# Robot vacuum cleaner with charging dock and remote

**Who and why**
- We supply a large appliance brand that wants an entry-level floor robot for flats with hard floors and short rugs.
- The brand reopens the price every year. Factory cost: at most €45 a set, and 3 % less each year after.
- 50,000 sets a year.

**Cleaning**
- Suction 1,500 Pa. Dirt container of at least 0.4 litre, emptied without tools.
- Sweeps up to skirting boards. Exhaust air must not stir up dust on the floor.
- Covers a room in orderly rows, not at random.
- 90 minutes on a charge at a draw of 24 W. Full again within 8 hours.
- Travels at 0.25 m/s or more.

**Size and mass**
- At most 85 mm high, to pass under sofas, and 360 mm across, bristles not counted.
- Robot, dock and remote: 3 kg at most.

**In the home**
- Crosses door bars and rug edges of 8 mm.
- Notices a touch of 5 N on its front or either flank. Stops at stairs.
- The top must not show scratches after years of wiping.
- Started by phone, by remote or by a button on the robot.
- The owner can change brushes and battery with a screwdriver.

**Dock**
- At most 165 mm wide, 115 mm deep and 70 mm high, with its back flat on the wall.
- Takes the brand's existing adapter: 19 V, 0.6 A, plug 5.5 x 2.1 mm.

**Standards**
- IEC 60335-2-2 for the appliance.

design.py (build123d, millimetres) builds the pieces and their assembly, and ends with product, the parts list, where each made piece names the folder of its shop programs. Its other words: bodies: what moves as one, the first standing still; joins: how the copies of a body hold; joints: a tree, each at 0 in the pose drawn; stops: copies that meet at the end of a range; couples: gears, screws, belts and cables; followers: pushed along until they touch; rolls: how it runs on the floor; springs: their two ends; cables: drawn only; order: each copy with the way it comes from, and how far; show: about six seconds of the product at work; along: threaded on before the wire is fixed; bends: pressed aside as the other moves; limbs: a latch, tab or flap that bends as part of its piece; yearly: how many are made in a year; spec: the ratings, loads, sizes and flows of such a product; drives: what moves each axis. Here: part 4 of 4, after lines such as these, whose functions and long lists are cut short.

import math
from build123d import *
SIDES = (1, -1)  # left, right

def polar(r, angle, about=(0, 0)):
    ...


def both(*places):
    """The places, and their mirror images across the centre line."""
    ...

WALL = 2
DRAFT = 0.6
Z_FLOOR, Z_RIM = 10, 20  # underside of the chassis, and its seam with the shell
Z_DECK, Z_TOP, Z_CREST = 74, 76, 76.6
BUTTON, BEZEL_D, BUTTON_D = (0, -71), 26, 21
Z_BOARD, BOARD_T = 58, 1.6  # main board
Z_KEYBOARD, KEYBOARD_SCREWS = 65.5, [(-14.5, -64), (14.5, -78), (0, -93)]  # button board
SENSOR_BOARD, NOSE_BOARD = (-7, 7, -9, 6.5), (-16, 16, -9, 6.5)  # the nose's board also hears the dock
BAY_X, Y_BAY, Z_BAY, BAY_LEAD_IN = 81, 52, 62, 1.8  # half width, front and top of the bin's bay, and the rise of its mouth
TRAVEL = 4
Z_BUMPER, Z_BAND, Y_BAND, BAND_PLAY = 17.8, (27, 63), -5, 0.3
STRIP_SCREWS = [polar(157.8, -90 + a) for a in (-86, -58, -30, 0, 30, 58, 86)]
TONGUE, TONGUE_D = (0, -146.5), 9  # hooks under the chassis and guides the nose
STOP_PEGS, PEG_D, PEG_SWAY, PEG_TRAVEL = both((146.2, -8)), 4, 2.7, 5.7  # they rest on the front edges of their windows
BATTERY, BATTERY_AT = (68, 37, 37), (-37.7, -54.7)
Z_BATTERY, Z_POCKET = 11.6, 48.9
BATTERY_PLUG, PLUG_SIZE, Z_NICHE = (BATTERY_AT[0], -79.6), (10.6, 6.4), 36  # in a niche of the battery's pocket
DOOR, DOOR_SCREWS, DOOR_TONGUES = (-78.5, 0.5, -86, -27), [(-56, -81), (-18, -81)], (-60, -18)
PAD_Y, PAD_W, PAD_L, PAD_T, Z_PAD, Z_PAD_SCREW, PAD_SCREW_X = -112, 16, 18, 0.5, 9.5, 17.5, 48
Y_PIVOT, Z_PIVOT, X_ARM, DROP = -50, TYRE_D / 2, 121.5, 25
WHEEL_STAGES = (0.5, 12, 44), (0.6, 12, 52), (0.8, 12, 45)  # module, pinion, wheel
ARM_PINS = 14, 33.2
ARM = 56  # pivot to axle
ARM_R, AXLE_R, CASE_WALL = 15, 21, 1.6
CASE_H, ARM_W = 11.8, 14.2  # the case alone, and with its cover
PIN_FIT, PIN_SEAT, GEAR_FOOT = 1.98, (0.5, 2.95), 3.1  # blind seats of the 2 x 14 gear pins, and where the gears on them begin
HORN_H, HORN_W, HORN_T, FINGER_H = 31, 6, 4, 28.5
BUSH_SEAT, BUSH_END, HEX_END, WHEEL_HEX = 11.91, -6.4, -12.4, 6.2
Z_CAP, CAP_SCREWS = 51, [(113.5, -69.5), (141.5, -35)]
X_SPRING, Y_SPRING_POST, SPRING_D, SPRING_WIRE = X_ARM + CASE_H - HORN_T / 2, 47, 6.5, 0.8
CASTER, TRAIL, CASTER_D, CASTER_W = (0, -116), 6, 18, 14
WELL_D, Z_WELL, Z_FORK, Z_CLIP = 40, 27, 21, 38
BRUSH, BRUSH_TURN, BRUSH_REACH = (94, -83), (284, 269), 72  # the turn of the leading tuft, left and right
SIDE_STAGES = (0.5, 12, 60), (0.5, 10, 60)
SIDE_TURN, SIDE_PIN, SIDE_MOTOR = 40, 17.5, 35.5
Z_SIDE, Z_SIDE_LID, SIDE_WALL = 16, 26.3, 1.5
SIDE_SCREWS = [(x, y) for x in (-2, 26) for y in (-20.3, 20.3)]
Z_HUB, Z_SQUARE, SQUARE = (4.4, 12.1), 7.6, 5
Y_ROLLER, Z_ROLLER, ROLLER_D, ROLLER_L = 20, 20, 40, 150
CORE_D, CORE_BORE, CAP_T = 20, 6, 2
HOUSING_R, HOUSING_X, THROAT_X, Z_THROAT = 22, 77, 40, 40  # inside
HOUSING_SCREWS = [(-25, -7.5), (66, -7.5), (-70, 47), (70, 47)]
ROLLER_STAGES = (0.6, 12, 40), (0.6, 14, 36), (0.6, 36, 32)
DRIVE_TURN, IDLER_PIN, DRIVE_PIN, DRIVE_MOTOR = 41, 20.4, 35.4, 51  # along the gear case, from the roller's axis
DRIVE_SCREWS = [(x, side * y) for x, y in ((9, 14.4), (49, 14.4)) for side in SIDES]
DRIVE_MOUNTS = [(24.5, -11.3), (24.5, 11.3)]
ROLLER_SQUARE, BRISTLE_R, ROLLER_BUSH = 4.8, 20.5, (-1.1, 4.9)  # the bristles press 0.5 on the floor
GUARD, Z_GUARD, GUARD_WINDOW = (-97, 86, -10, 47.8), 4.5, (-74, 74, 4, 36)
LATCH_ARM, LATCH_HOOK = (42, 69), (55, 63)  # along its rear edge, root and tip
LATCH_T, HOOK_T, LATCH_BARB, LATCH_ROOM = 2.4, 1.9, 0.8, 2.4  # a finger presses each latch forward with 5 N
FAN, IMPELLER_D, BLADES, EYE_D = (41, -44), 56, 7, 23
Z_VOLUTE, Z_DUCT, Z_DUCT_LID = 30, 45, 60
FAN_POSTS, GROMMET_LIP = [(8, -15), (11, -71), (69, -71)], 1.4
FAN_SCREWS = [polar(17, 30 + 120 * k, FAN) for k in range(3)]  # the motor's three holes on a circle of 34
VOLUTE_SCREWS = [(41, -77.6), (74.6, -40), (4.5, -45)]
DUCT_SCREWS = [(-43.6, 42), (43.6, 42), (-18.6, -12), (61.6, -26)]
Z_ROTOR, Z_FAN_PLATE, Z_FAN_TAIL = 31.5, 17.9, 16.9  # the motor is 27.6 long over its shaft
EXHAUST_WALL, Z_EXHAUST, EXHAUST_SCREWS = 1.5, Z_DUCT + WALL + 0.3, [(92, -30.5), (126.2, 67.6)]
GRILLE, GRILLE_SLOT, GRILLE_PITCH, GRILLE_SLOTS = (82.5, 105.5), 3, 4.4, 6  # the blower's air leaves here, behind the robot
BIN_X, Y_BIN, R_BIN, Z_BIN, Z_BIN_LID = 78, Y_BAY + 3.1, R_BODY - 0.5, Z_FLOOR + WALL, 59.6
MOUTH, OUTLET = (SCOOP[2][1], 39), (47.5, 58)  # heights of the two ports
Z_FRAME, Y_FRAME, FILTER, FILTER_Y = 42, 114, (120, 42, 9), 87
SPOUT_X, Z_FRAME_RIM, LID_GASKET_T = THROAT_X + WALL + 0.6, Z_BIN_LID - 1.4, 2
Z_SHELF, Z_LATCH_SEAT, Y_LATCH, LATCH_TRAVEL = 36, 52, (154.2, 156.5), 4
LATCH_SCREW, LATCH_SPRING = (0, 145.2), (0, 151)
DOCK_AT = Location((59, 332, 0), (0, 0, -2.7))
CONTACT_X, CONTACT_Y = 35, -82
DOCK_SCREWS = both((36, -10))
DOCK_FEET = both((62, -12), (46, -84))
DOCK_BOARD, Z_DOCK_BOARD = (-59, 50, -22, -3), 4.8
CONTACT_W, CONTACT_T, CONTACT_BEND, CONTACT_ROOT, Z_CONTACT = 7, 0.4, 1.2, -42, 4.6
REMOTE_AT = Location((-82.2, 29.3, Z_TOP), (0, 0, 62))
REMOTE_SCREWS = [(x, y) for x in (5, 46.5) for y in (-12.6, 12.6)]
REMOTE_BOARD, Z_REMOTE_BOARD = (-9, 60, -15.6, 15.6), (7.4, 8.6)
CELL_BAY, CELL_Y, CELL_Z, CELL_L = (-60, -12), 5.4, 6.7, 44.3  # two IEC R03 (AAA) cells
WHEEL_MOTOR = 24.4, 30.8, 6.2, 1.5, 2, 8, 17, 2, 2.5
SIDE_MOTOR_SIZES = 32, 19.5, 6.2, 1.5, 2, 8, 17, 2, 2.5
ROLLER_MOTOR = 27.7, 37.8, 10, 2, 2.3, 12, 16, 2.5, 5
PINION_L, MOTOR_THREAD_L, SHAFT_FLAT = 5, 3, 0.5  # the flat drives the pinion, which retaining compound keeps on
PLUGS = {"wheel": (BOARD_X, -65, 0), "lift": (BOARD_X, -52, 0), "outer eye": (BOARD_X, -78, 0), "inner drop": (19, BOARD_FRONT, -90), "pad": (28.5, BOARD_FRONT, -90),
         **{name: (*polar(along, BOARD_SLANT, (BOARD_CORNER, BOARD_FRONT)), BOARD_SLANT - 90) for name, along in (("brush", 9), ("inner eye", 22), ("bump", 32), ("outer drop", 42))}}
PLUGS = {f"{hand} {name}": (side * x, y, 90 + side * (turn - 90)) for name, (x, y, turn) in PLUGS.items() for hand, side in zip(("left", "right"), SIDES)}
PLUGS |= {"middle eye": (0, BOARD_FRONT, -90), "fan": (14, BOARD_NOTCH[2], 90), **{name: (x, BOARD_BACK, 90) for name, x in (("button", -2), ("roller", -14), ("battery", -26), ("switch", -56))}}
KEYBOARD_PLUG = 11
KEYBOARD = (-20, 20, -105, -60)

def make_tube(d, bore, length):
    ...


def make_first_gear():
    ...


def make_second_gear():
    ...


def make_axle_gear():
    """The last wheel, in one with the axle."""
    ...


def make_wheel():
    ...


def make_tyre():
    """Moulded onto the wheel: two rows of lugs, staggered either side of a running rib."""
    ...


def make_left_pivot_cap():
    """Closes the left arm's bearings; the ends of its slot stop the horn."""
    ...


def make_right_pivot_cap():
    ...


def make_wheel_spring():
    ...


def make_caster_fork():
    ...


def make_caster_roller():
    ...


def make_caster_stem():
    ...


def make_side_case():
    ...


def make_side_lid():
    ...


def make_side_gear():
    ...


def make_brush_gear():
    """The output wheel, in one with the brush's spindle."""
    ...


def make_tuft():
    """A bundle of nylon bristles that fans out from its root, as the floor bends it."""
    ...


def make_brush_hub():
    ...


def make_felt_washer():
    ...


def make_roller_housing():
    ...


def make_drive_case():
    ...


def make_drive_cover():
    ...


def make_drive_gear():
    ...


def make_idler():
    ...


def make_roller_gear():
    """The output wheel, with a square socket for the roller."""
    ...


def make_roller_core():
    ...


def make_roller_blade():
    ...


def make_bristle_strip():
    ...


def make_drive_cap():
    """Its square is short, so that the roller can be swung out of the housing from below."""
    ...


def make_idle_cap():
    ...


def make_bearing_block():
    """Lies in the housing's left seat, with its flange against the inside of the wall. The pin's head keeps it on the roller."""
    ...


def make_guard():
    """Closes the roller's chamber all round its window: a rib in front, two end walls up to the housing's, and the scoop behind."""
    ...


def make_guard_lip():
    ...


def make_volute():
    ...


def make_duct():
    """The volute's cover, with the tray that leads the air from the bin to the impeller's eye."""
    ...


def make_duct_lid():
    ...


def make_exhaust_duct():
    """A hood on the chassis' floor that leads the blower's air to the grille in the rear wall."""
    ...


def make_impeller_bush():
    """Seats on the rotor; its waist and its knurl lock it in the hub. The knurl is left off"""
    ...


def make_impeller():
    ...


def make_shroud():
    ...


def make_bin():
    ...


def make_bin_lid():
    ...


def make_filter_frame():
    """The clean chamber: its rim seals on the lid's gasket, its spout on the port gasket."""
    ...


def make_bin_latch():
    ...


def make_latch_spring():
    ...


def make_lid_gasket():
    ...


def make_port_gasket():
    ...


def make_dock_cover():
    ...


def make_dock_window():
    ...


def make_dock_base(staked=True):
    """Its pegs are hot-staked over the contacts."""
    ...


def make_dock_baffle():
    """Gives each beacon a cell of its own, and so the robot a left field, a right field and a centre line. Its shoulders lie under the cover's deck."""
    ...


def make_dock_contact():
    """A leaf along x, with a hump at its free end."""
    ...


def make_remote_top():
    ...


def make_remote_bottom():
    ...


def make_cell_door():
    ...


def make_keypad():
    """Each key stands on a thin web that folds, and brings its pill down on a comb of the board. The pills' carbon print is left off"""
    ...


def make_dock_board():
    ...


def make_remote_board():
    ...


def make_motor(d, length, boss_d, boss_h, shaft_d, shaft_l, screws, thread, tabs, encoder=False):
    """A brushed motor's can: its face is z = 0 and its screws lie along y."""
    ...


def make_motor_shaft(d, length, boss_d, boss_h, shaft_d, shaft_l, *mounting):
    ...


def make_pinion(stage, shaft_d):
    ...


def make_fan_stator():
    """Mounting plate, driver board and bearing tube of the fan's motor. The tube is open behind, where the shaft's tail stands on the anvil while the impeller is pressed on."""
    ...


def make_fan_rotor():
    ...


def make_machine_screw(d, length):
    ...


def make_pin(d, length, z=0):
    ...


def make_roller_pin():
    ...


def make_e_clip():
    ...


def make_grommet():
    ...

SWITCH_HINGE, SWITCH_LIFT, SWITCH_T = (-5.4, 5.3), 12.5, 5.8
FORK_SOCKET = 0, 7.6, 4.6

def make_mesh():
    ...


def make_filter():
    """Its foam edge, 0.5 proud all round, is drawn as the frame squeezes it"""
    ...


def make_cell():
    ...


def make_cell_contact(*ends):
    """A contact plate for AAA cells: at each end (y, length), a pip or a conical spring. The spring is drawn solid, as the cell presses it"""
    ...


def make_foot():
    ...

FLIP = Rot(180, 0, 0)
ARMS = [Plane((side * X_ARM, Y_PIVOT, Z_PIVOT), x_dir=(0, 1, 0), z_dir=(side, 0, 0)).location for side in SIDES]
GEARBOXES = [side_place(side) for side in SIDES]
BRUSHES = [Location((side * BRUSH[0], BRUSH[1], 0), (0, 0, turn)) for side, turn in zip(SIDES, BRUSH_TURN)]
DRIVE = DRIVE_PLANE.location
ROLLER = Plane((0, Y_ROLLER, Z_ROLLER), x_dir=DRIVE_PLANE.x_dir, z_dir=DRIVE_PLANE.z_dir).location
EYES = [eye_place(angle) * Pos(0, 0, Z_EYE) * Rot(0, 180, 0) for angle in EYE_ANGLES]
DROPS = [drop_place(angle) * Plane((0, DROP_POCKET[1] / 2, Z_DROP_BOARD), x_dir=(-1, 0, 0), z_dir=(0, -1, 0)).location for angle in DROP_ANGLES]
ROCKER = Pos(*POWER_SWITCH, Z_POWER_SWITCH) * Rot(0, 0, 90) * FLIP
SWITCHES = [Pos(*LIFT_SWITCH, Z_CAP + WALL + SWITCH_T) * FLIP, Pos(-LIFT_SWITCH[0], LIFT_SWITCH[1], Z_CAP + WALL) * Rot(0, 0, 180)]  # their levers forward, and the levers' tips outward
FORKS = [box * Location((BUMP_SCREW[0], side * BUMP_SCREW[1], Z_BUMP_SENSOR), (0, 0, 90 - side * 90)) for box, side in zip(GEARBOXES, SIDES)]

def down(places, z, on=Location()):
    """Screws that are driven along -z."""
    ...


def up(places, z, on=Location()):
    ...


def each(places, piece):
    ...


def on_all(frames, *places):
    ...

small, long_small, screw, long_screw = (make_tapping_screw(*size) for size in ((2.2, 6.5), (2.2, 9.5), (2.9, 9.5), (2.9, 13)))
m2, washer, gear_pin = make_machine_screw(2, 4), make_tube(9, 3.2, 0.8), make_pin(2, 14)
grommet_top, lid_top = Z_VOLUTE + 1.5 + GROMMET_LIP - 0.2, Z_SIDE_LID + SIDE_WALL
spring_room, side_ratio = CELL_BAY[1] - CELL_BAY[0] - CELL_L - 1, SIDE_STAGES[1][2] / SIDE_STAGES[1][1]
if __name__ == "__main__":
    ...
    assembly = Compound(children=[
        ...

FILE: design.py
        *each(on_all(ARMS, *[Pos(x, 0, PIN_SEAT[0]) for x in ARM_PINS]) + on_all([DRIVE], *[Pos(x, 0, PIN_SEAT[0]) for x in (IDLER_PIN, DRIVE_PIN)]), gear_pin),  # Gear pin
        *each(on_all(ARMS, Pos(ARM_PINS[0], 0)), make_first_gear()),  # First gear
        *each(on_all(ARMS, Pos(ARM_PINS[1], 0)), make_second_gear()),  # Second gear
        *each(on_all(ARMS, Pos(ARM, 0)), make_axle_gear()),  # Axle gear
        *each(on_all(ARMS, Pos(ARM, 0, BUSH_END)), make_tube(12, 8, 8)),  # Axle bush
        *each(on_all(ARMS, Pos(ARM, 0)), make_wheel()),  # Wheel
        *each(on_all(ARMS, Pos(ARM, 0)), make_tyre()),  # Tyre
        *each(on_all(ARMS, Pos(ARM, 0, HEX_END - WALL) * FLIP), screw),  # Wheel screw
        Location() * make_left_pivot_cap(),  # Left pivot cap-1
        Location() * make_right_pivot_cap(),  # Right pivot cap-1
        *each(down(both(*CAP_SCREWS), Z_PIVOT + WALL), screw),  # Cap screw

        *each([Location((side * X_SPRING, Y_PIVOT + HORN_W / 2, Z_PIVOT + HORN_H), (-90, 0, 0)) for side in SIDES], make_wheel_spring()),  # Wheel spring
        Pos(*CASTER) * make_caster_fork(),  # Caster fork-1
        Pos(*CASTER) * make_caster_stem(),  # Caster stem-1
        Location((CASTER[0], CASTER[1] + TRAIL, CASTER_D / 2), (0, 90, 0)) * make_caster_roller(),  # Caster roller-1
        Location((CASTER[0] - 10, CASTER[1] + TRAIL, CASTER_D / 2), (0, 90, 0)) * make_pin(2, 20),  # Caster axle-1
        Pos(*CASTER, Z_CLIP + 0.12) * make_e_clip(),  # Caster clip-1
        *each(GEARBOXES, make_side_case()),  # Side case
        *each(GEARBOXES, make_side_lid()),  # Side lid
        *each([p for box in GEARBOXES for p in down(SIDE_SCREWS, lid_top, box)], long_small),  # Side screw
        *each(on_all(GEARBOXES, Pos(SIDE_MOTOR, 0, lid_top) * FLIP), make_motor(*SIDE_MOTOR_SIZES)),  # Side motor
        *each(on_all(GEARBOXES, Pos(SIDE_MOTOR, 0, lid_top) * Rot(0, 180, 0)), make_motor_shaft(*SIDE_MOTOR_SIZES)),  # Side motor shaft
        *each([p for box in GEARBOXES for p in up([(SIDE_MOTOR, 8.5), (SIDE_MOTOR, -8.5)], Z_SIDE_LID, box)], m2),  # Side motor screw
        *each(on_all(GEARBOXES, Pos(SIDE_PIN, 0, Z_SIDE - SIDE_WALL)), make_pin(2, 12)),  # Side pin
        *each([box * Pos(SIDE_PIN, 0) * Rot(0, 0, 180 - side_ratio * (turn - box.orientation.Z)) for box, turn in zip(GEARBOXES, BRUSH_TURN)], make_side_gear()),  # Side gear
        *each(BRUSHES, make_brush_gear()),  # Brush gear
        *each(on_all(BRUSHES, Pos(0, 0, Z_HUB[1])), make_felt_washer()),  # Felt washer
        *each(BRUSHES, make_brush_hub()),  # Brush hub
        *each(on_all(BRUSHES, *[Rot(0, 0, 120 * k) for k in range(3)]), make_tuft()),  # Tuft
        *each(on_all(BRUSHES, Pos(0, 0, Z_HUB[0] + 1.8) * FLIP), long_small),  # Brush screw
        Location() * make_roller_housing(),  # Roller housing-1
        *each(down(HOUSING_SCREWS, Z_ROLLER + WALL), small),  # Housing screw
        DRIVE * make_drive_case(),  # Drive case-1
        DRIVE * make_drive_cover(),  # Drive cover-1
        *each(down(DRIVE_SCREWS, ARM_W, DRIVE), long_small),  # Drive screw
        *each(up(DRIVE_MOUNTS, -2.1, DRIVE), small),  # Mount screw
        DRIVE * Pos(DRIVE_MOTOR, 0) * make_motor(*ROLLER_MOTOR),  # Roller motor-1
        DRIVE * Pos(DRIVE_MOTOR, 0) * Rot(0, 0, 180) * make_motor_shaft(*ROLLER_MOTOR),  # Roller motor shaft-1
        *each(down([(DRIVE_MOTOR, 8), (DRIVE_MOTOR, -8)], CASE_WALL - 0.1, DRIVE), make_machine_screw(2.5, 4)),  # Roller motor screw
        DRIVE * Pos(DRIVE_MOTOR, 0, 2.2) * Rot(0, 0, 180) * make_pinion(ROLLER_STAGES[0], ROLLER_MOTOR[4]),  # Roller pinion-1
        DRIVE * Pos(DRIVE_PIN, 0) * Rot(0, 0, 180) * make_drive_gear(),  # Drive gear-1
        DRIVE * Pos(IDLER_PIN, 0) * make_idler(),  # Idler-1
        DRIVE * make_roller_gear(),  # Roller gear-1
        DRIVE * Pos(0, 0, ROLLER_BUSH[0]) * make_tube(12, 9, 6),  # Roller bush-1
        ROLLER * make_roller_core(),  # Roller core-1
        *each(on_all([ROLLER], Location(), Rot(0, 0, 180)), make_roller_blade()),  # Roller blade
        *each(on_all([ROLLER], Rot(0, 0, 90), Rot(0, 0, 270)), make_bristle_strip()),  # Bristle strip
        ROLLER * Pos(0, 0, ROLLER_L / 2 - CAP_T) * make_drive_cap(),  # Drive cap-1
        ROLLER * FLIP * Pos(0, 0, ROLLER_L / 2 - CAP_T) * make_idle_cap(),  # Idle cap-1
        ROLLER * FLIP * Pos(0, 0, ROLLER_L / 2 - 11) * make_roller_pin(),  # Roller pin-1
        ROLLER * FLIP * Pos(0, 0, HOUSING_X - 1.4) * make_bearing_block(),  # Bearing block-1
        Location() * make_guard(),  # Guard-1
        Pos(0, GUARD_WINDOW[3], Z_GUARD) * make_guard_lip(),  # Guard lip-1
        Location() * make_volute(),  # Volute-1
        Pos(*FAN) * make_fan_stator(),  # Fan stator-1
        Pos(*FAN) * make_fan_rotor(),  # Fan rotor-1
        *each(up(FAN_SCREWS, Z_FAN_PLATE), screw),  # Fan screw
        Pos(*FAN) * make_impeller_bush(),  # Impeller bush-1
        Pos(*FAN) * make_impeller(),  # Impeller-1
        Pos(*FAN) * make_shroud(),  # Shroud-1
        *each(down(FAN_POSTS, Z_VOLUTE), make_grommet()),  # Grommet
        *each(down(FAN_POSTS, grommet_top) + down([LATCH_SCREW], Z_LATCH_SEAT + WALL), washer),  # Washer
        *each(down(FAN_POSTS, grommet_top + 0.8), long_small),  # Grommet screw
        Location() * make_duct(),  # Duct-1
        *each(down(VOLUTE_SCREWS, Z_DUCT + WALL), small),  # Volute screw
        Location() * make_duct_lid(),  # Duct lid-1
        *each(down(DUCT_SCREWS, Z_DUCT_LID + 1.8), small),  # Duct screw
        Location() * make_exhaust_duct(),  # Exhaust duct-1
        *each(down(EXHAUST_SCREWS, Z_RIM + 1.6), small),  # Exhaust screw
        Location() * make_bin(),  # Bin-1
        Location() * make_bin_lid(),  # Bin lid-1
        Pos(0, 0, Z_BIN_LID - LID_GASKET_T) * make_lid_gasket(),  # Lid gasket-1
        Location() * make_filter_frame(),  # Filter frame-1
        Pos(0, FILTER_Y, Z_FRAME + 1.6) * make_mesh(),  # Mesh-1
        Pos(0, FILTER_Y, Z_FRAME + 1.9) * make_filter(),  # Filter-1
        Pos(0, Y_BIN, Z_BIN_LID) * Rot(90 + DRAFT, 0, 0) * Pos(0, -Z_BIN_LID) * make_port_gasket(),  # Port gasket-1
        Location() * make_bin_latch(),  # Bin latch-1
        Pos(*LATCH_SPRING, Z_SHELF) * make_latch_spring(),  # Latch spring-1
        Pos(*LATCH_SCREW, Z_LATCH_SEAT + WALL + 0.8) * small,  # Latch screw-1
        DOCK_AT * make_dock_cover(),  # Dock cover-1
        DOCK_AT * make_dock_window(),  # Dock window-1
        DOCK_AT * make_dock_base(),  # Dock base-1
        DOCK_AT * Pos(0, 0, Z_DOCK_BOARD) * make_dock_board(),  # Dock board-1
        DOCK_AT * make_dock_baffle(),  # Dock baffle-1
        *each([DOCK_AT * Location((x, y, Z_CONTACT), (0, 0, -90)) for x, y in both((CONTACT_X, CONTACT_ROOT))], make_dock_contact()),  # Dock contact
        *each(up(DOCK_SCREWS, Z_DOCK_BOARD - 1.5, DOCK_AT), long_small),  # Dock screw
        *each(down(DOCK_FEET, 0, DOCK_AT), make_foot()),  # Dock foot
        REMOTE_AT * make_remote_bottom(),  # Remote bottom-1
        REMOTE_AT * make_remote_top(),  # Remote top-1
        REMOTE_AT * make_keypad(),  # Keypad-1
        REMOTE_AT * Pos(0, 0, Z_REMOTE_BOARD[0]) * make_remote_board(),  # Remote board-1
        REMOTE_AT * make_cell_door(),  # Cell door-1
        *each(up(REMOTE_SCREWS, Z_REMOTE_BOARD[0] - 1.4, REMOTE_AT), small),  # Remote screw
        *each(on_all([REMOTE_AT], Location((CELL_BAY[0] + spring_room, CELL_Y, CELL_Z), (0, 90, 0)), Location((CELL_BAY[1] - spring_room, -CELL_Y, CELL_Z), (0, -90, 0))), make_cell()),  # Cell
        REMOTE_AT * Location((CELL_BAY[0], 0, CELL_Z), (0, 90, 0)) * make_cell_contact((CELL_Y, spring_room), (-CELL_Y, 1)),  # Bridge contact-1
        REMOTE_AT * Location((CELL_BAY[1], CELL_Y, CELL_Z), (0, -90, 0)) * make_cell_contact((0, 1)),  # Plus contact-1
        REMOTE_AT * Location((CELL_BAY[1], -CELL_Y, CELL_Z), (0, -90, 0)) * make_cell_contact((0, spring_room)),  # Minus contact-1
    ])


def made(name, material, finish, **more):
    return {name: {"folder": name.lower().replace(" ", "_"), "material": material, "finish": finish, **more}}


def bought(what, *names, **more):
    return {name: {"bought": what, **more} for name in names}


def motor(name, what, sizes, grams):
    screws, thread = sizes[6:8]
    threads = [{"male": False, "d": thread, "pitch": {2: 0.4, 2.5: 0.45}[thread], "from": [0, y, 0], "to": [0, y, -MOTOR_THREAD_L]} for y in (-screws / 2, screws / 2)]
    return {**bought(what, name, material="steel", finish="zinc steel", grams=grams, threads=threads), **bought(what, name + " shaft", material="steel", finish="steel", grams=round(0.07 * sizes[4] ** 2, 2))}


def copies(name, *numbers):
    return [f"{name}-{n}" for n in numbers]


def first(name, count):
    return copies(name, *range(1, count + 1))


def of_side(name, n, count):
    """The copies of the left (1) or right (2) side, which has count of them."""
    return copies(name, *range((n - 1) * count + 1, n * count + 1))


def point(place, x=0, y=0, z=0):
    return [round(v, 3) for v in (place * Pos(x, y, z)).position]


def way(place, x=0, y=0, z=1):
    return [round(b - a, 4) for a, b in zip(place.position, (place * Pos(x, y, z)).position)]


def hinge(name, on, at, axis, **more):
    return {"name": name, "type": "hinge", "on": on, "moves": name, "at": list(at), "axis": list(axis), **more}


def slide(name, on, at, axis, travel, **more):
    return {"name": name, "type": "slide", "on": on, "moves": name, "at": list(at), "axis": list(axis), "range": [0, travel], **more}


def meshes(follows, drive, stage, follower, driver):
    """The pinion of a stage follows its wheel."""
    return {"follows": follows, "drive": drive, "ratio": -stage[2] / stage[1], "between": [follower, driver]}


def put(what, direction=None, travel=30, **more):
    return {"put": [what] if isinstance(what, str) else what, **({"from": list(direction), "travel": travel} if direction else {}), **more}


BLACK, GLOSS, WHITE = "#26272a plastic", "#08080a plastic", "#ece8dc plastic"
UP, DOWN, X, BACK, FRONT = (0, 0, 1), (0, 0, -1), (1, 0, 0), (0, 1, 0), (0, -1, 0)
pieces = {}
for name in ("Chassis", "Top shell", "Bumper", "Bumper strip", "Battery door", "Wheel", "Roller housing",
             "Roller core", "Drive cap", "Guard", "Volute", "Impeller", "Shroud", "Filter frame", "Dock cover", "Remote top", "Remote bottom", "Cell door", "Idle cap", "Dock baffle"):
    pieces |= made(name, "ABS", BLACK)
for name in ("Duct", "Duct lid", "Exhaust duct"):
    pieces |= made(name, "ABS", "#5a6072 plastic")
for name in ("Left arm", "Right arm", "Arm cover", "Left pivot cap", "Right pivot cap", "Drive case", "Drive cover", "Side case", "Side lid"):
    pieces |= made(name, "PA6-GF30", BLACK)
for name in ("First gear", "Axle gear", "Brush gear", "Drive gear", "Roller gear", "Bearing block"):
    pieces |= made(name, "acetal (POM)", WHITE)
for name in ("Second gear", "Side gear", "Idler", "Caster roller"):
    pieces |= made(name, "PA6", WHITE)
for name in ("Main board", "Button board", "Sensor board", "Nose board", "Dock board", "Remote board"):
    pieces |= made(name, "FR4", "green")
for entry in (
    made("Trim ring", "ABS", "#8c8672 paint"), made("Bezel", "ABS", "chrome"), made("Button", "ABS", "#c9c8c4 paint"), made("Light guide", "PC", "clear"), made("Drop lens", "PC", "clear"),
    made("Sensor band", "PC", GLOSS), made("Dock window", "PC", GLOSS), made("Bin", "PC", "#3a4450 plastic"), made("Bin lid", "PC", "#3a4450 plastic"), made("Bin latch", "acetal (POM)", BLACK),
    made("Soft edge", "rubber NBR", "black rubber"), made("Tyre", "TPE", "black rubber"), made("Roller blade", "rubber EPDM", "grey rubber"), made("Guard lip", "rubber EPDM", "black rubber"),
    made("Keypad", "silicone", "#3c3e42 plastic"), made("Port gasket", "foam", "black foam"), made("Lid gasket", "foam", "black foam"), made("Felt washer", "felt", "grey felt"),
    made("Dock base", "ABS", BLACK, set=True), made("Caster fork", "acetal (POM)", BLACK), made("Caster stem", "cold-heading steel C10C", "zinc steel"), made("Brush hub", "PP", BLACK),
    made("Leaf spring", "phosphor bronze", "phosphor bronze", flexible=True), made("Charging pad", "brass C260", "nickel"), made("Dock contact", "phosphor bronze", "nickel", flexible=True),
    made("Wheel spring", "stainless steel 304", "stainless steel"), made("Latch spring", "stainless steel 304", "stainless steel"),
    bought("toughened glass disc 270 x 2, drilled, edge-ground and printed in infrared-clear black on its back", "Top glass", material="glass", finish=GLOSS, grams=283),
    bought("TAPPING 2.2x6.5", "Button board screw", "Sensor screw", "Board screw", "Door screw", "Pad screw", "Housing screw", "Mount screw", "Volute screw", "Duct screw", "Latch screw", "Remote screw",
           "Bump sensor screw", "Exhaust screw"),
    bought("TAPPING 2.2x9.5", "Strip screw", "Arm screw", "Side screw", "Brush screw", "Drive screw", "Grommet screw", "Dock screw"),
    bought("TAPPING 2.9x9.5", "Leaf screw", "Wheel screw", "Cap screw", "Fan screw"), bought("TAPPING 2.9x13", "Shell screw"),
    bought("ISO7045 M2x4", "Wheel motor screw", "Side motor screw"), bought("ISO7045 M2.5x4", "Roller motor screw"),  # set with thread lock, which is not drawn
    bought("large or penny washer ISO7093 M3, 9 x 0.8, zinc steel", "Washer", material="mild steel", finish="zinc steel", grams=0.35), bought("DIN6799 3.2", "Caster clip"),
    bought("ISO2338 2x14", "Gear pin"), bought("ISO2338 2x12", "Side pin"), bought("CELL AAA", "Cell"),
    bought("steel pin 2 x 20, knurled to 2.2 at one end", "Caster axle", material="steel", finish="steel", grams=0.5),  # the knurl is left off
    bought("steel pin 3 x 16 with a flat head 5 x 1, knurled to 3.2 at its tip", "Roller pin", material="steel", finish="steel", grams=1),  # the knurl is left off
    bought("knurled brass bush 3 x 5 x 6 for moulding in, reamed", "Impeller bush", material="brass", finish="brass", grams=0.55),
    bought("JST SM wire-to-wire connector, 3 poles, 3 A, with panel lock", "Battery plug", material="pa66", finish="black plastic", grams=1.2),
    motor("Wheel motor", "brushed DC motor 370, 12 V, 6000 rpm, stall 16 mN m 1.2 A, with D-shaft and Hall encoder", WHEEL_MOTOR, 56),
    motor("Side motor", "brushed DC motor 500, 12 V, 5600 rpm, stall 6 mN m 0.4 A, with D-shaft", SIDE_MOTOR_SIZES, 44),
    motor("Roller motor", "brushed DC motor 385, 12 V, 9500 rpm, stall 50 mN m 4.3 A, with D-shaft", ROLLER_MOTOR, 75),
    bought("brushless fan motor with driver board, 14.8 V 17 W, 20500 rpm, clockwise seen from the shaft's end", "Fan stator", material="steel", finish="green", grams=18),
    bought("brushless fan motor with driver board, 14.8 V 17 W, 20500 rpm, clockwise seen from the shaft's end", "Fan rotor", material="steel", finish="zinc steel", grams=12),
    bought("sintered brass motor pinion, module 0.5, 12 teeth, for a 2 mm D-shaft", "Pinion", material="brass", finish="brass", grams=1.2),
    bought("sintered brass motor pinion, module 0.6, 12 teeth, for a 2.3 mm D-shaft", "Roller pinion", material="brass", finish="brass", grams=1.7),
    bought("sintered bronze bush 8 x 12 x 8", "Axle bush", material="sintered bronze", finish="bronze", grams=3.3),
    bought("sintered bronze bush 9 x 12 x 6", "Roller bush", material="sintered bronze", finish="bronze", grams=2),
    bought("lithium-ion battery pack 4S1P 18650, 14.4 V 2600 mAh, with protection board and thermistor", "Battery", material="plastic", finish="#1e64c8 plastic", grams=195),
    bought("snap-action microswitch with hinge lever, 12.8 x 6.5 x 5.8, 1 A", "Microswitch", material="pbt", finish="black plastic", grams=0.5),
    bought("snap-action microswitch with hinge lever, 12.8 x 6.5 x 5.8, 1 A", "Switch lever", material="stainless steel 301", finish="stainless steel", grams=0.1),
    bought("slotted photointerrupter, 8 mm slot, 3.3 V logic output, with screw lug and 3-pin socket", "Bump sensor", material="pbt", finish="black plastic", grams=1.3),
    bought("tactile switch 6 x 6 x 4.3, surface mount, 1.6 N", "Start switch", material="pa6", finish="black plastic", grams=0.25),
    bought("tactile switch 6 x 6 x 4.3, surface mount, 1.6 N", "Start plunger", material="pom", finish="grey plastic", grams=0.03),
    bought("rectangular rocker switch 15 x 10.5, cut-out 13.5 x 8.5, 1-pole, 3 A", "Power switch", material="pa66", finish="black plastic", grams=1.4),
    bought("rectangular rocker switch 15 x 10.5, cut-out 13.5 x 8.5, 1-pole, 3 A", "Rocker", material="pa66", finish="red plastic", grams=0.5),
    bought("rubber damping grommet 9 x 4 x 4.3, groove 6 x 1.5", "Grommet", material="rubber", finish="black rubber", grams=0.2),
    bought("bundle of nylon bristles 0.2 x 60", "Tuft", material="nylon bristle", finish="#55565a plastic", grams=0.6),
    bought("nylon strip brush 146 x 14, dovetail back", "Bristle strip", material="nylon bristle", finish="#55565a plastic", grams=3),
    bought("nylon filter mesh 120 x 42", "Mesh", material="nylon fabric", finish="#9aa6b8 plastic", grams=0.5),
    bought("pleated air filter cassette 120 x 42 x 9", "Filter", material="filter paper", finish="white", grams=9),
    bought("self-adhesive rubber foot 10 x 1", "Dock foot", material="rubber", finish="black rubber", grams=0.1),
    bought("AAA battery contact, double, spring and pip", "Bridge contact", material="nickel-plated spring steel", finish="nickel", grams=0.6),
    bought("AAA battery contact, pip", "Plus contact", material="nickel-plated spring steel", finish="nickel", grams=0.25),
    bought("AAA battery contact, spring", "Minus contact", material="nickel-plated spring steel", finish="nickel", grams=0.35),
):
    pieces |= entry

roller_axis, fan_at = way(DRIVE), (*FAN, Z_ROTOR)
BUMPER_YAW = round(math.degrees(TRAVEL / 2 / STOP_PEGS[0][0]), 2)  # one flank is pressed in by the travel, while the other peg stays on its stop
bodies = {
    "chassis": ["Chassis-1"],
    "bumper": ["Bumper-1", "Sensor band-1", "Bumper strip-1", "Soft edge-1", *first("Strip screw", len(STRIP_SCREWS))],
    "button": ["Button-1", "Start plunger-1"], "rocker": ["Rocker-1"],
    "caster": ["Caster fork-1", "Caster stem-1", "Caster axle-1", "Caster clip-1"], "caster roller": ["Caster roller-1"],
    "roller": ["Roller gear-1", "Roller core-1", "Drive cap-1", "Idle cap-1", "Roller pin-1", *first("Roller blade", 2), *first("Bristle strip", 2)],
    "idler": ["Idler-1"], "drive gear": ["Drive gear-1"], "roller rotor": ["Roller motor shaft-1", "Roller pinion-1"],
    "fan": ["Fan rotor-1", "Impeller bush-1", "Impeller-1", "Shroud-1"],
    "bin": ["Bin-1", "Bin lid-1", "Lid gasket-1", "Filter frame-1", "Mesh-1", "Filter-1", "Port gasket-1", "Latch screw-1", "Washer-4", "Latch spring-1"], "bin latch": ["Bin latch-1"],
}
joints = [
    {"name": "bumper", "type": "turn-slide", "on": "chassis", "moves": "bumper", "at": [*TONGUE, Z_BUMPER], "axis": list(BACK), "about": list(UP),
     "range": {"slide": [0, TRAVEL], "turn": [-BUMPER_YAW, BUMPER_YAW]}, "after": {"bumper.slide": TRAVEL / 2}},
    slide("button", "chassis", (*BUTTON, Z_TOP), DOWN, 0.25),
    hinge("rocker", "chassis", point(ROCKER, z=0.75), way(ROCKER, y=1, z=0), range=[0, 22], holds_by=["Rocker-1", "Power switch-1"]),
    hinge("caster", "chassis", (*CASTER, Z_WELL), UP), hinge("caster roller", "caster", (CASTER[0], CASTER[1] + TRAIL, CASTER_D / 2), X),
    hinge("roller", "chassis", point(DRIVE), X),  # it turns like the wheels, and throws the dirt back against the lip and into the throat
    *[hinge(name, "chassis", point(DRIVE, along), X) for name, along in (("idler", IDLER_PIN), ("drive gear", DRIVE_PIN), ("roller rotor", DRIVE_MOTOR))],
    hinge("fan", "chassis", fan_at, DOWN),
    slide("bin", "chassis", (0, Y_BIN, Z_BIN), BACK, 110, comes_out=True, after={"bin latch": LATCH_TRAVEL}), slide("bin latch", "bin", (0, Y_LATCH[0], Z_LATCH_SEAT), DOWN, LATCH_TRAVEL),
]
couples = [meshes("idler", "roller", ROLLER_STAGES[2], "Idler-1", "Roller gear-1"), meshes("drive gear", "idler", ROLLER_STAGES[1], "Drive gear-1", "Idler-1"),
           meshes("roller rotor", "drive gear", ROLLER_STAGES[0], "Roller pinion-1", "Drive gear-1")]
drives = [{"joint": "roller", "by": ["Roller motor-1", "Roller motor shaft-1"], "rated": 0.045, "peak": 0.14, "speed": 6300},
          {"joint": "fan", "by": ["Fan stator-1", "Fan rotor-1"], "rated": 0.006, "peak": 0.028, "speed": 96900}]
stops = [{"joint": "bumper.slide", "at": at, "between": ["Bumper strip-1", "Chassis-1"]} for at in (0, TRAVEL)]
springs = [{"copy": "Latch spring-1", "from": ["bin", [*LATCH_SPRING, Z_SHELF]], "to": ["bin latch", [*LATCH_SPRING, Z_LATCH_SEAT]]}]
followers, limbs = [], []
joins = [
    ["Top glass-1", "Top shell-1", "glue"], ["Bezel-1", "Top glass-1", "glue"], ["Start switch-1", "Button board-1", "solder"], ["Sensor band-1", "Bumper-1", "glue"], ["Soft edge-1", "Bumper-1", "glue"],
    ["Light guide-1", "Top shell-1", "glue"], ["Power switch-1", "Chassis-1", "snap"], ["Caster stem-1", "Caster fork-1", "press"], ["Caster axle-1", "Caster fork-1", "press"],
    ["Roller bush-1", "Drive case-1", "press"], ["Roller pinion-1", "Roller motor shaft-1", "glue"], ["Gear pin-5", "Drive case-1", "press"], ["Gear pin-6", "Drive case-1", "press"],
    ["Drive cap-1", "Roller core-1", "press"], ["Idle cap-1", "Roller core-1", "press"], ["Roller pin-1", "Idle cap-1", "press"], ["Guard-1", "Chassis-1", "snap"], ["Guard lip-1", "Guard-1", "glue"],
    ["Impeller bush-1", "Fan rotor-1", "press"], ["Impeller-1", "Impeller bush-1", "overmould"], ["Shroud-1", "Impeller-1", "weld"], ["Bin lid-1", "Bin-1", "snap"], ["Filter-1", "Filter frame-1", "press"], ["Port gasket-1", "Bin-1", "glue"],
    ["Lid gasket-1", "Bin lid-1", "glue"], ["Battery plug-1", "Chassis-1", "snap"], *[["Dock base-1", contact, "stake"] for contact in first("Dock contact", 2)],
    ["Dock window-1", "Dock cover-1", "glue"], ["Cell door-1", "Remote bottom-1", "snap"], ["Remote top-1", "Remote bottom-1", "snap"], ["Remote bottom-1", "Top glass-1", "rests"],
    *[[foot, "Dock base-1", "glue"] for foot in first("Dock foot", 4)],
    *[[copy, "Chassis-1", "glue"] for copy in first("Drop lens", 8) + copies("Sensor board", 5, 6, 7, 8)],
]
modules = []
for n, hand, side, arm, box in zip((1, 2), ("left", "right"), SIDES, ARMS, GEARBOXES):
    case, cap, out, inward = f"{hand.title()} arm-1", f"{hand.title()} pivot cap-1", (side, 0, 0), (-side, 0, 0)
    pins, tufts = of_side("Gear pin", n, 2), of_side("Tuft", n, 3)
    bodies |= {
        f"{hand} arm": [case, f"Arm cover-{n}", f"Wheel motor-{n}", f"Axle bush-{n}", *pins, *of_side("Arm screw", n, 3), *of_side("Wheel motor screw", n, 2)],
        f"{hand} wheel": [f"Axle gear-{n}", f"Wheel-{n}", f"Tyre-{n}", f"Wheel screw-{n}"], f"{hand} second gear": [f"Second gear-{n}"], f"{hand} first gear": [f"First gear-{n}"],
        f"{hand} wheel rotor": [f"Wheel motor shaft-{n}", f"Pinion-{n}"],
        f"{hand} brush": [f"Brush gear-{n}", f"Brush hub-{n}", f"Brush screw-{n}", f"Felt washer-{n}", *tufts], f"{hand} side gear": [f"Side gear-{n}"],
        f"{hand} brush rotor": [f"Side motor shaft-{n}", f"Pinion-{n + 2}"], f"{hand} lift lever": [f"Switch lever-{n}"],
    }
    joints += [hinge(f"{hand} arm", "chassis", point(arm), (-1, 0, 0), range=[0, DROP], lifted=True)]
    joints += [hinge(f"{hand} {name}", f"{hand} arm", point(arm, x), X) for name, x in (("wheel", ARM), ("second gear", ARM_PINS[1]), ("first gear", ARM_PINS[0]), ("wheel rotor", 0))]
    joints += [hinge(f"{hand} {name}", "chassis", point(box, x, 0, Z_SIDE), (0, 0, -side)) for name, x in (("brush", 0), ("side gear", SIDE_PIN), ("brush rotor", SIDE_MOTOR))]
    joints += [hinge(f"{hand} lift lever", "chassis", point(SWITCHES[n - 1], *SWITCH_HINGE, SWITCH_T / 2), way(SWITCHES[n - 1], z=-1), range=[0, 10.5])]
    followers += [{"joint": f"{hand} lift lever", "between": [f"Switch lever-{n}", case], "toward": -1}]
    limbs += [{"name": f"{hand} guard latch", "of": "Guard-1", "at": [side * LATCH_ARM[0], GUARD[3] - LATCH_T / 2, Z_FLOOR], "axis": [0, 0, -side], "range": [0, 3.5],
               "box": [[x, y, z] for x, y, z in zip(sorted((side * LATCH_ARM[0], side * (LATCH_ARM[1] + 0.5))), (GUARD[3] - LATCH_T - 0.5, GUARD[3] + 3), (Z_GUARD - 1, Z_RIM))]}]
    couples += [
        meshes(f"{hand} second gear", f"{hand} wheel", WHEEL_STAGES[2], f"Second gear-{n}", f"Axle gear-{n}"),
        meshes(f"{hand} first gear", f"{hand} second gear", WHEEL_STAGES[1], f"First gear-{n}", f"Second gear-{n}"),
        meshes(f"{hand} wheel rotor", f"{hand} first gear", WHEEL_STAGES[0], f"Pinion-{n}", f"First gear-{n}"),
        meshes(f"{hand} side gear", f"{hand} brush", SIDE_STAGES[1], f"Side gear-{n}", f"Brush gear-{n}"),
        meshes(f"{hand} brush rotor", f"{hand} side gear", SIDE_STAGES[0], f"Pinion-{n + 2}", f"Side gear-{n}"),
    ]
    drives += [{"joint": f"{hand} wheel", "by": [f"Wheel motor-{n}", f"Wheel motor shaft-{n}"], "rated": 0.1, "peak": 0.45, "speed": 510},
               {"joint": f"{hand} brush", "by": [f"Side motor-{n}", f"Side motor shaft-{n}"], "rated": 0.03, "peak": 0.13, "speed": 900}]
    stops += [{"joint": f"{hand} arm", "at": at, "between": [case, cap]} for at in (0, DROP)]
    springs += [{"copy": f"Wheel spring-{n}", "from": [f"{hand} arm", [side * X_SPRING, Y_PIVOT + HORN_W / 2, Z_PIVOT + HORN_H]], "to": ["chassis", [side * X_SPRING, Y_SPRING_POST - 1.5, Z_PIVOT + HORN_H]]}]
    joins += [[f"Axle bush-{n}", case, "press"], *[[pin, case, "press"] for pin in pins], [f"Pinion-{n}", f"Wheel motor shaft-{n}", "glue"], [f"Tyre-{n}", f"Wheel-{n}", "overmould"],
              [f"Pinion-{n + 2}", f"Side motor shaft-{n}", "glue"], [f"Side pin-{n}", f"Side case-{n}", "press"], *[[f"Brush hub-{n}", tuft, "overmould"] for tuft in tufts],
              [f"Microswitch-{n}", cap, "press"]]
    modules += [
        {"group": f"{hand} tyred wheel", "steps": [put(f"Wheel-{n}"), put(f"Tyre-{n}", out)]},
        {"group": f"{hand} wheel module", "steps": [
            put(case), put(f"Axle bush-{n}", inward), put(pins, out), put([f"Wheel motor-{n}", f"Wheel motor shaft-{n}"], inward), put(of_side("Wheel motor screw", n, 2), out), put(f"Pinion-{n}", out),
            put([f"Axle gear-{n}", f"First gear-{n}"], out), put(f"Second gear-{n}", out), put(f"Arm cover-{n}", out), put(of_side("Arm screw", n, 3), out), put(f"@{hand} tyred wheel", inward),
            put(f"Wheel screw-{n}", inward)]},
        put(f"@{hand} wheel module", UP, 70), put(cap, UP, 40), put(copies("Cap screw", n, n + 2), UP, 40), put([f"Microswitch-{n}", f"Switch lever-{n}"], UP), put(f"Wheel spring-{n}", UP),
        {"group": f"{hand} side motor", "steps": [
            put(f"Side lid-{n}"), put([f"Side motor-{n}", f"Side motor shaft-{n}"], UP), put(of_side("Side motor screw", n, 2), DOWN), put(f"Pinion-{n + 2}", DOWN)]},
        put(f"Side case-{n}", UP, 60), put(f"Side pin-{n}", UP), put(f"Brush gear-{n}", UP, 60), put(f"Side gear-{n}", UP), put(f"@{hand} side motor", UP, 50), put(of_side("Side screw", n, 4), UP, 50),
        put(f"Bump sensor-{n}", UP), put(f"Bump sensor screw-{n}", UP),
    ]

far_end = [-v for v in roller_axis]
order = [
    put("Chassis-1"), put(first("Charging pad", 2), UP), put(first("Pad screw", 2), UP), put(first("Drop lens", 8), UP), put(copies("Sensor board", 5, 6, 7, 8), UP), put(["Power switch-1", "Rocker-1"], DOWN),
    put("Battery plug-1", DOWN, 40),
    {"group": "caster", "steps": [put("Caster fork-1"), put("Caster stem-1", DOWN, 40), put("Caster roller-1", DOWN), put("Caster axle-1", X)]},
    put("@caster", DOWN, 40), put("Caster clip-1", (-1, 0, 0), 8),
    *modules,
    {"group": "roller drive", "steps": [
        put("Drive case-1"), put("Roller bush-1", roller_axis), put(copies("Gear pin", 5, 6), roller_axis), put(["Roller motor-1", "Roller motor shaft-1"], far_end), put(first("Roller motor screw", 2), roller_axis),
        put("Roller pinion-1", roller_axis), put(["Drive gear-1", "Roller gear-1"], roller_axis), put("Idler-1", roller_axis), put("Drive cover-1", roller_axis), put(first("Drive screw", 4), roller_axis)]},
    {"group": "cleaning head", "steps": [put("Roller housing-1"), put("@roller drive", roller_axis, 50), put(first("Mount screw", 2), far_end, 20)]},
    put("@cleaning head", UP, 70), put(first("Housing screw", 4), UP, 60),
    {"group": "impeller", "steps": [put("Impeller bush-1"), put("Impeller-1", UP), put("Shroud-1", UP)]},
    # The blower is built on its motor: the shaft's tail stands on the nest's anvil, and the stator is only steadied from the side, so the bearings take none of the impeller's pressing force
    {"group": "blower", "steps": [put(["Fan rotor-1", "Fan stator-1"]), put("Volute-1", UP), put(first("Fan screw", 3), DOWN), put("@impeller", UP), put(first("Grommet", 3), UP, 8)]},
    put("@blower", UP, 60), put(first("Washer", 3), UP), put(first("Grommet screw", 3), UP), put("Duct-1", UP), put(first("Volute screw", 3), UP), put("Duct lid-1", UP), put(first("Duct screw", 4), UP),
    put("Exhaust duct-1", UP, 50), put(first("Exhaust screw", 2), UP, 50), put("Leaf spring-1", UP), put("Leaf screw-1", UP), put("Main board-1", UP), put(first("Board screw", 3), UP),
    {"group": "bin lid", "steps": [put("Bin lid-1"), put("Lid gasket-1", DOWN)]},
    {"group": "bin", "steps": [
        put("Bin-1"), put("Latch spring-1", UP), put("Bin latch-1", UP), put("Washer-4", UP), put("Latch screw-1", UP), put("Filter frame-1", UP), put("Mesh-1", UP), put("Filter-1", UP), put("@bin lid", UP),
        put("Port gasket-1", FRONT)]},
    put("@bin", BACK, 115),
    {"group": "button board", "steps": [put("Button board-1"), put(["Start switch-1", "Start plunger-1"], UP)]},
    {"group": "top", "steps": [
        put("Top shell-1"), put("Trim ring-1", UP), put("Top glass-1", UP), put("Bezel-1", UP), put(["Button-1", "Light guide-1"], DOWN), put("@button board", DOWN), put(first("Button board screw", 3), DOWN),
        put(first("Sensor board", 4) + ["Nose board-1"], DOWN), put(first("Sensor screw", 5), DOWN)]},
    put("@top", UP, 70), put(first("Shell screw", 6), DOWN, 70),
    {"group": "bumper", "steps": [put("Bumper-1"), put(["Sensor band-1", "Soft edge-1"], FRONT, 170)]},
    put("@bumper", FRONT, 170), put("Bumper strip-1", DOWN), put(first("Strip screw", len(STRIP_SCREWS)), DOWN),
    put("Battery-1", DOWN, 50), put("Battery door-1", (0, -0.5, -0.87), 20, turn={"at": [0, DOOR[3], Z_FLOOR], "axis": X, "angle": 30}), put(first("Door screw", 2), DOWN),
    {"group": "roller", "steps": [
        put("Roller core-1"), put(first("Roller blade", 2) + first("Bristle strip", 2), X, ROLLER_L), put("Drive cap-1", roller_axis), put("Idle cap-1", far_end), put("Bearing block-1", far_end),
        put("Roller pin-1", far_end)]},
    put("@roller", turn={"at": [-HOUSING_X - 1, Y_ROLLER, Z_ROLLER], "axis": BACK, "angle": 9}, path=[[6, 0, -0.95], [0, 0, -45]]),
    {"group": "guard", "steps": [put("Guard-1"), put("Guard lip-1", DOWN)]},
    put("@guard", turn={"at": [0, GUARD[2], Z_FLOOR], "axis": X, "angle": -12}, path=[[0, 2.4, 0], [0, 0, -30]]), put(first("Felt washer", 2), DOWN),
    *[step for n in (1, 2) for step in ({"group": f"brush {n}", "steps": [put(of_side("Tuft", n, 3)), put(f"Brush hub-{n}", UP)]}, put(f"@brush {n}", DOWN))],
    put(first("Brush screw", 2), DOWN),
    {"group": "dock", "steps": [
        put("Dock base-1"), put(first("Dock contact", 2) + ["Dock board-1"], UP), put("Dock baffle-1", UP), put("Dock cover-1", UP, 45), put(first("Dock screw", 2) + first("Dock foot", 4), DOWN),
        put("Dock window-1", way(DOCK_AT, y=-1, z=0))]},
    put("@dock", UP, 20),
    {"group": "remote", "steps": [
        put("Remote bottom-1"), put(["Bridge contact-1", "Plus contact-1", "Minus contact-1"], UP), put("Remote board-1", UP), put("Keypad-1", UP), put("Remote top-1", UP),
        put(first("Remote screw", 4) + first("Cell", 2), DOWN), put("Cell door-1", DOWN)]},
    put("@remote", UP),
]


def cable(d, finish, *route, end="chassis"):
    """A cable through points; its first and last two points give the ways in which it leaves and arrives."""
    points = [Vector(p) for p in route]
    runs = [(b - a).normalized() for a, b in zip(points, points[1:])]
    ways = [runs[0], *[(a + b).normalized() for a, b in zip(runs[1:], runs[2:-1])], runs[-1]]
    through = [["chassis", [round(v, 2) for v in p], [round(v, 3) for v in w]] for p, w in zip([points[0], *points[2:-2], points[-1]], ways)]
    through[-1][0] = end
    return {"d": d, "finish": finish + " plastic", "through": through}


def lead(cores, pitch, d, *route, row, spread=None, start=None, end="chassis", twists=(), colours=("red", "black", "yellow", "white", "blue", "green")):
    """Cores side by side: they leave their plug level, or in a row along start, twist a quarter turn on the way to each point numbered in twists, and arrive in a row, spread apart."""
    points, row = [Vector(p) for p in route], Vector(row)
    rows = [Vector(start) if start else Vector(UP).cross(points[1] - points[0]).normalized()] * 2
    for n, (before, after) in enumerate(zip(points[1:-3], points[3:-1]), 1):
        run = (after - before).normalized()
        across = (rows[-1] - run * rows[-1].dot(run)).normalized()
        rows.append(across.cross(run) if n in twists else across)
    steps = [r * pitch for r in rows] + [row * math.copysign(spread or pitch, rows[-1].dot(row))] * 2
    return [cable(d, colour, *[p + step * (k - (cores - 1) / 2) for p, step in zip(points, steps)], end=end) for k, colour in enumerate(colours[:cores])]

def plug(name, across=0):
    x, y, turn = PLUGS[name]
    mouth = polar(across, turn + 90, (x, y))
    return [(*polar(out, turn, mouth), Z_BOARD + BOARD_T + 2) for out in (-2, -1)]


def arrive(place, at, heading):
    return [point(place, *(Vector(at) - Vector(heading))), point(place, *at)]


# Rails: VBAT 14.4 V (12 to 16.8), 1.7 A while cleaning and 2.5 A at full power, from the battery through its plug, a slow 3 A fuse and the rocker switch, which cuts all drives;
#   3.3 V, 0.5 A, from a step-down converter on VBAT; charge 19 V, 0.6 A, from a current-limited wall adapter through the dock's 1 A fuse, its contacts and the two pads,
#   and a diode to a CN3704 charger, which needs no controller: 0.51 A up to 16.8 V, a trickle for a flat pack, and none outside the thermistor's limits
#   (plus is the robot's left pad, and so the dock's contact at -x); the remote's 3 V, 50 mA, from its two cells.
# The brushed motors are pulsed down to their 12 V. Wheel motors: a DRV8870 bridge each, which limits them to 0.77 A, with the Hall encoder on a timer input, on five cores.
#   Side motors (switched off at 0.25 A) and roller motor (at 2 A): low-side MOSFETs with a shunt and a flyback diode each, two leads each.
#   Fan (1.2 A): its own driver, fed from VBAT, with speed input and tacho, on four cores.
# Five obstacle and four drop sensors: 3.3 V, a pulsed LED and an analogue input each, four cores; the nose's has two more, for the receivers of the dock's beams.
# Bump sensors: 3.3 V and a logic input, three cores. Lift switches: pulled-up inputs, two cores. Start button, Wi-Fi light and the remote's receiver: five cores. Battery: plus, minus and thermistor.
# The leads of the top shell's boards lie in loops, 200 long for the button and 120 for the obstacle sensors, so that they are plugged with the shell lifted clear.
# The pads' plugs have three poles, like no other of their series: the left pad's lead sits in the plus cavity and the right one's in the minus cavity, so either socket takes either.
# Each lead ends at its board in a keyed JST plug; only the sockets are drawn
HERE = Location()
SENSOR_PLUG = (0, SENSOR_BOARD[2] + 2, 2.5), BACK
BATTERY_CORES = "red", "yellow", "black"  # plus, thermistor, minus
cables = [
    *lead(3, 1.6, 1.4, *plug("battery"), (-20, -34.5, 60), (-12, -39, 55.5), (-17, -51, 54), (-30, -65, 54.3), (-36.5, -76, 53.5), *arrive(HERE, (*BATTERY_PLUG, Z_NICHE + 7), DOWN), row=X, spread=2.5,
          colours=BATTERY_CORES),
    # The pack's own lead is 80 long and lies folded in the niche, so that the pack comes out before it is unplugged; it is drawn short
    *lead(3, 2.5, 1.4, *arrive(HERE, (*BATTERY_PLUG, Z_NICHE - 13), UP)[::-1], *arrive(HERE, (BATTERY_AT[0], BATTERY_AT[1] - 15.4, Z_BATTERY + 3.4), BACK), row=X, start=(-1, 0, 0),
          colours=BATTERY_CORES),
    # The fan's socket has tacho, speed input, ground and plus, from the front to the rear
    *lead(4, 1.6, 1, *plug("fan"), (11, -54, 56), (3.5, -58, 43), (3.5, -58, 27), (11, -53, 16.6), *arrive(Pos(*FAN), (-19, -8, Z_FAN_PLATE - 1.5), X), row=BACK, spread=2, twists=(2,)),
    *lead(5, 1, 0.7, *plug("button"), (-3, -35, 63.6), (-6, -12, 64.4), (-7, 16, 64.4), (-2, 34, 65.4), (10, 38, 64.4), (19, 26, 64.4), (17, 0, 64.4), (13, -28, 64.6), (11, -46, 67),
          *arrive(HERE, (KEYBOARD_PLUG, KEYBOARD[3] - 2, Z_KEYBOARD + 2.7), FRONT), row=X, twists=(4, 5)),
    *lead(6, 1, 0.7, *plug("middle eye"), (3, -118, 61), (12, -121, 55), (22, -116, 47), (27, -102, 42), (21, -90, 42), (11, -93, 46), (7.5, -106, 51), (2, -119, 55), *arrive(EYES[2], *SENSOR_PLUG), row=X),
]
for pole, colour in zip(SIDES, ("red", "black")):
    tab = arrive(DRIVE, (DRIVE_MOTOR + pole * 0.35 * ROLLER_MOTOR[0], 0, -ROLLER_MOTOR[1] - ROLLER_MOTOR[8]), UP)
    cables += [cable(1.3, colour, *plug("roller", pole), (-20 - pole, -26 - 3 * pole, 58 + 3 * pole), *tab),
               cable(1.5, colour, *plug("switch", pole), (-66, -37 - pole, 63), (-90, -36 - pole, 63), (-96.5 + pole, -18, 59), (-96 + pole, 38, 52), *arrive(ROCKER, (2.5 + 2.5 * pole, 0, -16.5), UP)),
               cable(1.1, colour, *arrive(DOCK_AT, (-pole * CONTACT_X, CONTACT_ROOT, Z_CONTACT + 0.6), FRONT)[::-1], *arrive(DOCK_AT, (-pole * CONTACT_X, DOCK_BOARD[2] + 1.6, Z_DOCK_BOARD - 0.5), BACK)),
               cable(0.8, colour, *arrive(REMOTE_AT, (CELL_BAY[1], pole * CELL_Y, CELL_Z - 1), (-1, 0, 0))[::-1], *arrive(REMOTE_AT, (REMOTE_BOARD[0] + 3, pole * CELL_Y, Z_REMOTE_BOARD[0] - 0.4), X))]
for n, hand, side in zip((0, 1), ("left", "right"), SIDES):
    for name, size, route, place, last, more in (
        ("wheel", (5, 1.1, 1), [(93, -64, 61), (97, -55, 57), (89, -50, 52)], ARMS[n], ((0, side * 10.4, -WHEEL_MOTOR[1] - 4.4), (0, -side, 0)), {"end": f"{hand} arm", "spread": 1.5}),
        ("lift", (2, 1, 0.8), [(98, -44, 63), (112, -28, 64)], SWITCHES[n], ((-2.54, -4, SWITCH_T / 2 - side * 0.6), (0, 0, side)), {"spread": 5.08}),
        ("bump", (3, 1, 0.7), [(68, -107, 60), (79, -109, 55), (90, -103, 47)], FORKS[n], (FORK_SOCKET, DOWN), {}),
        ("inner eye", (4, 1, 0.7), [(58, -106.5, 60.5), (65, -105, 55), (70, -96, 53.6), (76, -85, 53.6), (71, -73, 53.6), (58, -72, 53.6), (50, -83, 53.6), (52, -97, 54)],
         EYES[3 - 2 * n], SENSOR_PLUG, {}),
        ("outer eye", (4, 1, 0.7), [(91, -80, 62.5), (99, -90, 64), (91, -101, 65), (78, -97, 66.5), (72, -84, 67), (77, -72, 67), (88, -70, 64), (97, -69, 57.5)],
         EYES[4 - 4 * n], SENSOR_PLUG, {}),
        ("inner drop", (4, 1, 0.7), [(26, -127, 58), (43, -131, 44)], DROPS[1 + n], SENSOR_PLUG, {}),
        ("outer drop", (4, 1, 0.7), [(84, -105, 59), (104, -96, 48), (117, -81, 37)], DROPS[3 * n], SENSOR_PLUG, {}),
    ):
        cables += lead(*size, *plug(f"{hand} {name}"), *[(side * x, y, z) for x, y, z in route], *arrive(place, *last), row=way(place, x=1, z=0), **more)
    cables += [cable(1.3, "red" if side > 0 else "black", *plug(f"{hand} pad", 2 * side), (side * 33, -122, 55), (side * 41, -119, 38), *arrive(HERE, (side * (PAD_SCREW_X - 2), PAD_Y - 6, Z_PAD_SCREW + PAD_T), DOWN))]
    for pole, colour, route in ((1, "red", [(45, -119, 56)]), (-1, "black", [(42, -119, 56), (48, -106, 51.5)])):
        tab = (SIDE_MOTOR + pole * 0.35 * SIDE_MOTOR_SIZES[0], 0, Z_SIDE_LID + SIDE_WALL + SIDE_MOTOR_SIZES[1] + 2.2)
        cables += [cable(1.1, colour, *plug(f"{hand} brush", side * pole), *[(side * x, y, z) for x, y, z in route], *arrive(GEARBOXES[n], tab, (-1, 0, -0.1)))]

product = {
    "name": "Ritmix robot vacuum cleaner with dock and remote",
    "yearly": 50000,
    "pieces": pieces, "bodies": bodies, "joins": joins, "joints": joints, "stops": stops, "couples": couples, "followers": followers, "limbs": limbs, "springs": springs, "drives": drives,
    "bends": [["Leaf spring-1", "Bumper-1"]],
    "rolls": {"along": list(FRONT), "wheels": [["left wheel", "Tyre-1"], ["right wheel", "Tyre-2"], ["caster roller", "Caster roller-1"]]},
    "cables": cables,
    "order": order,
    "show": [
        {"move": {"button": 0.25}, "seconds": 0.3}, {"move": {"button": 0}, "light": True, "seconds": 0.3},
        {"move": {"roll": 400, "left brush": 1080, "right brush": 1080, "roller": 2160, "fan": 7200}, "seconds": 3, "steady": True},
        {"move": {"bumper.slide": TRAVEL}, "seconds": 0.2}, {"move": {"bumper.slide": TRAVEL / 2, "bumper.turn": BUMPER_YAW}, "seconds": 0.2}, {"move": {"bumper.slide": 0, "bumper.turn": 0}, "seconds": 0.2},
        {"move": {"roll": 0, "caster": 180, "left brush": 1800, "right brush": 1800, "roller": 3600, "fan": 12000}, "seconds": 2, "steady": True},
    ],
    "spec": {"grams": 2600, "volts": 14.4, "watts": 24, "run_hours": 1.5,
             "flows": [{"of": "air", "bar": 0.015, "in": [0, Y_BAY - 5, sum(MOUTH) / 2], "out": [120, sum(GRILLE) / 2, (Z_RIM + Z_EXHAUST) / 2]}]},
}
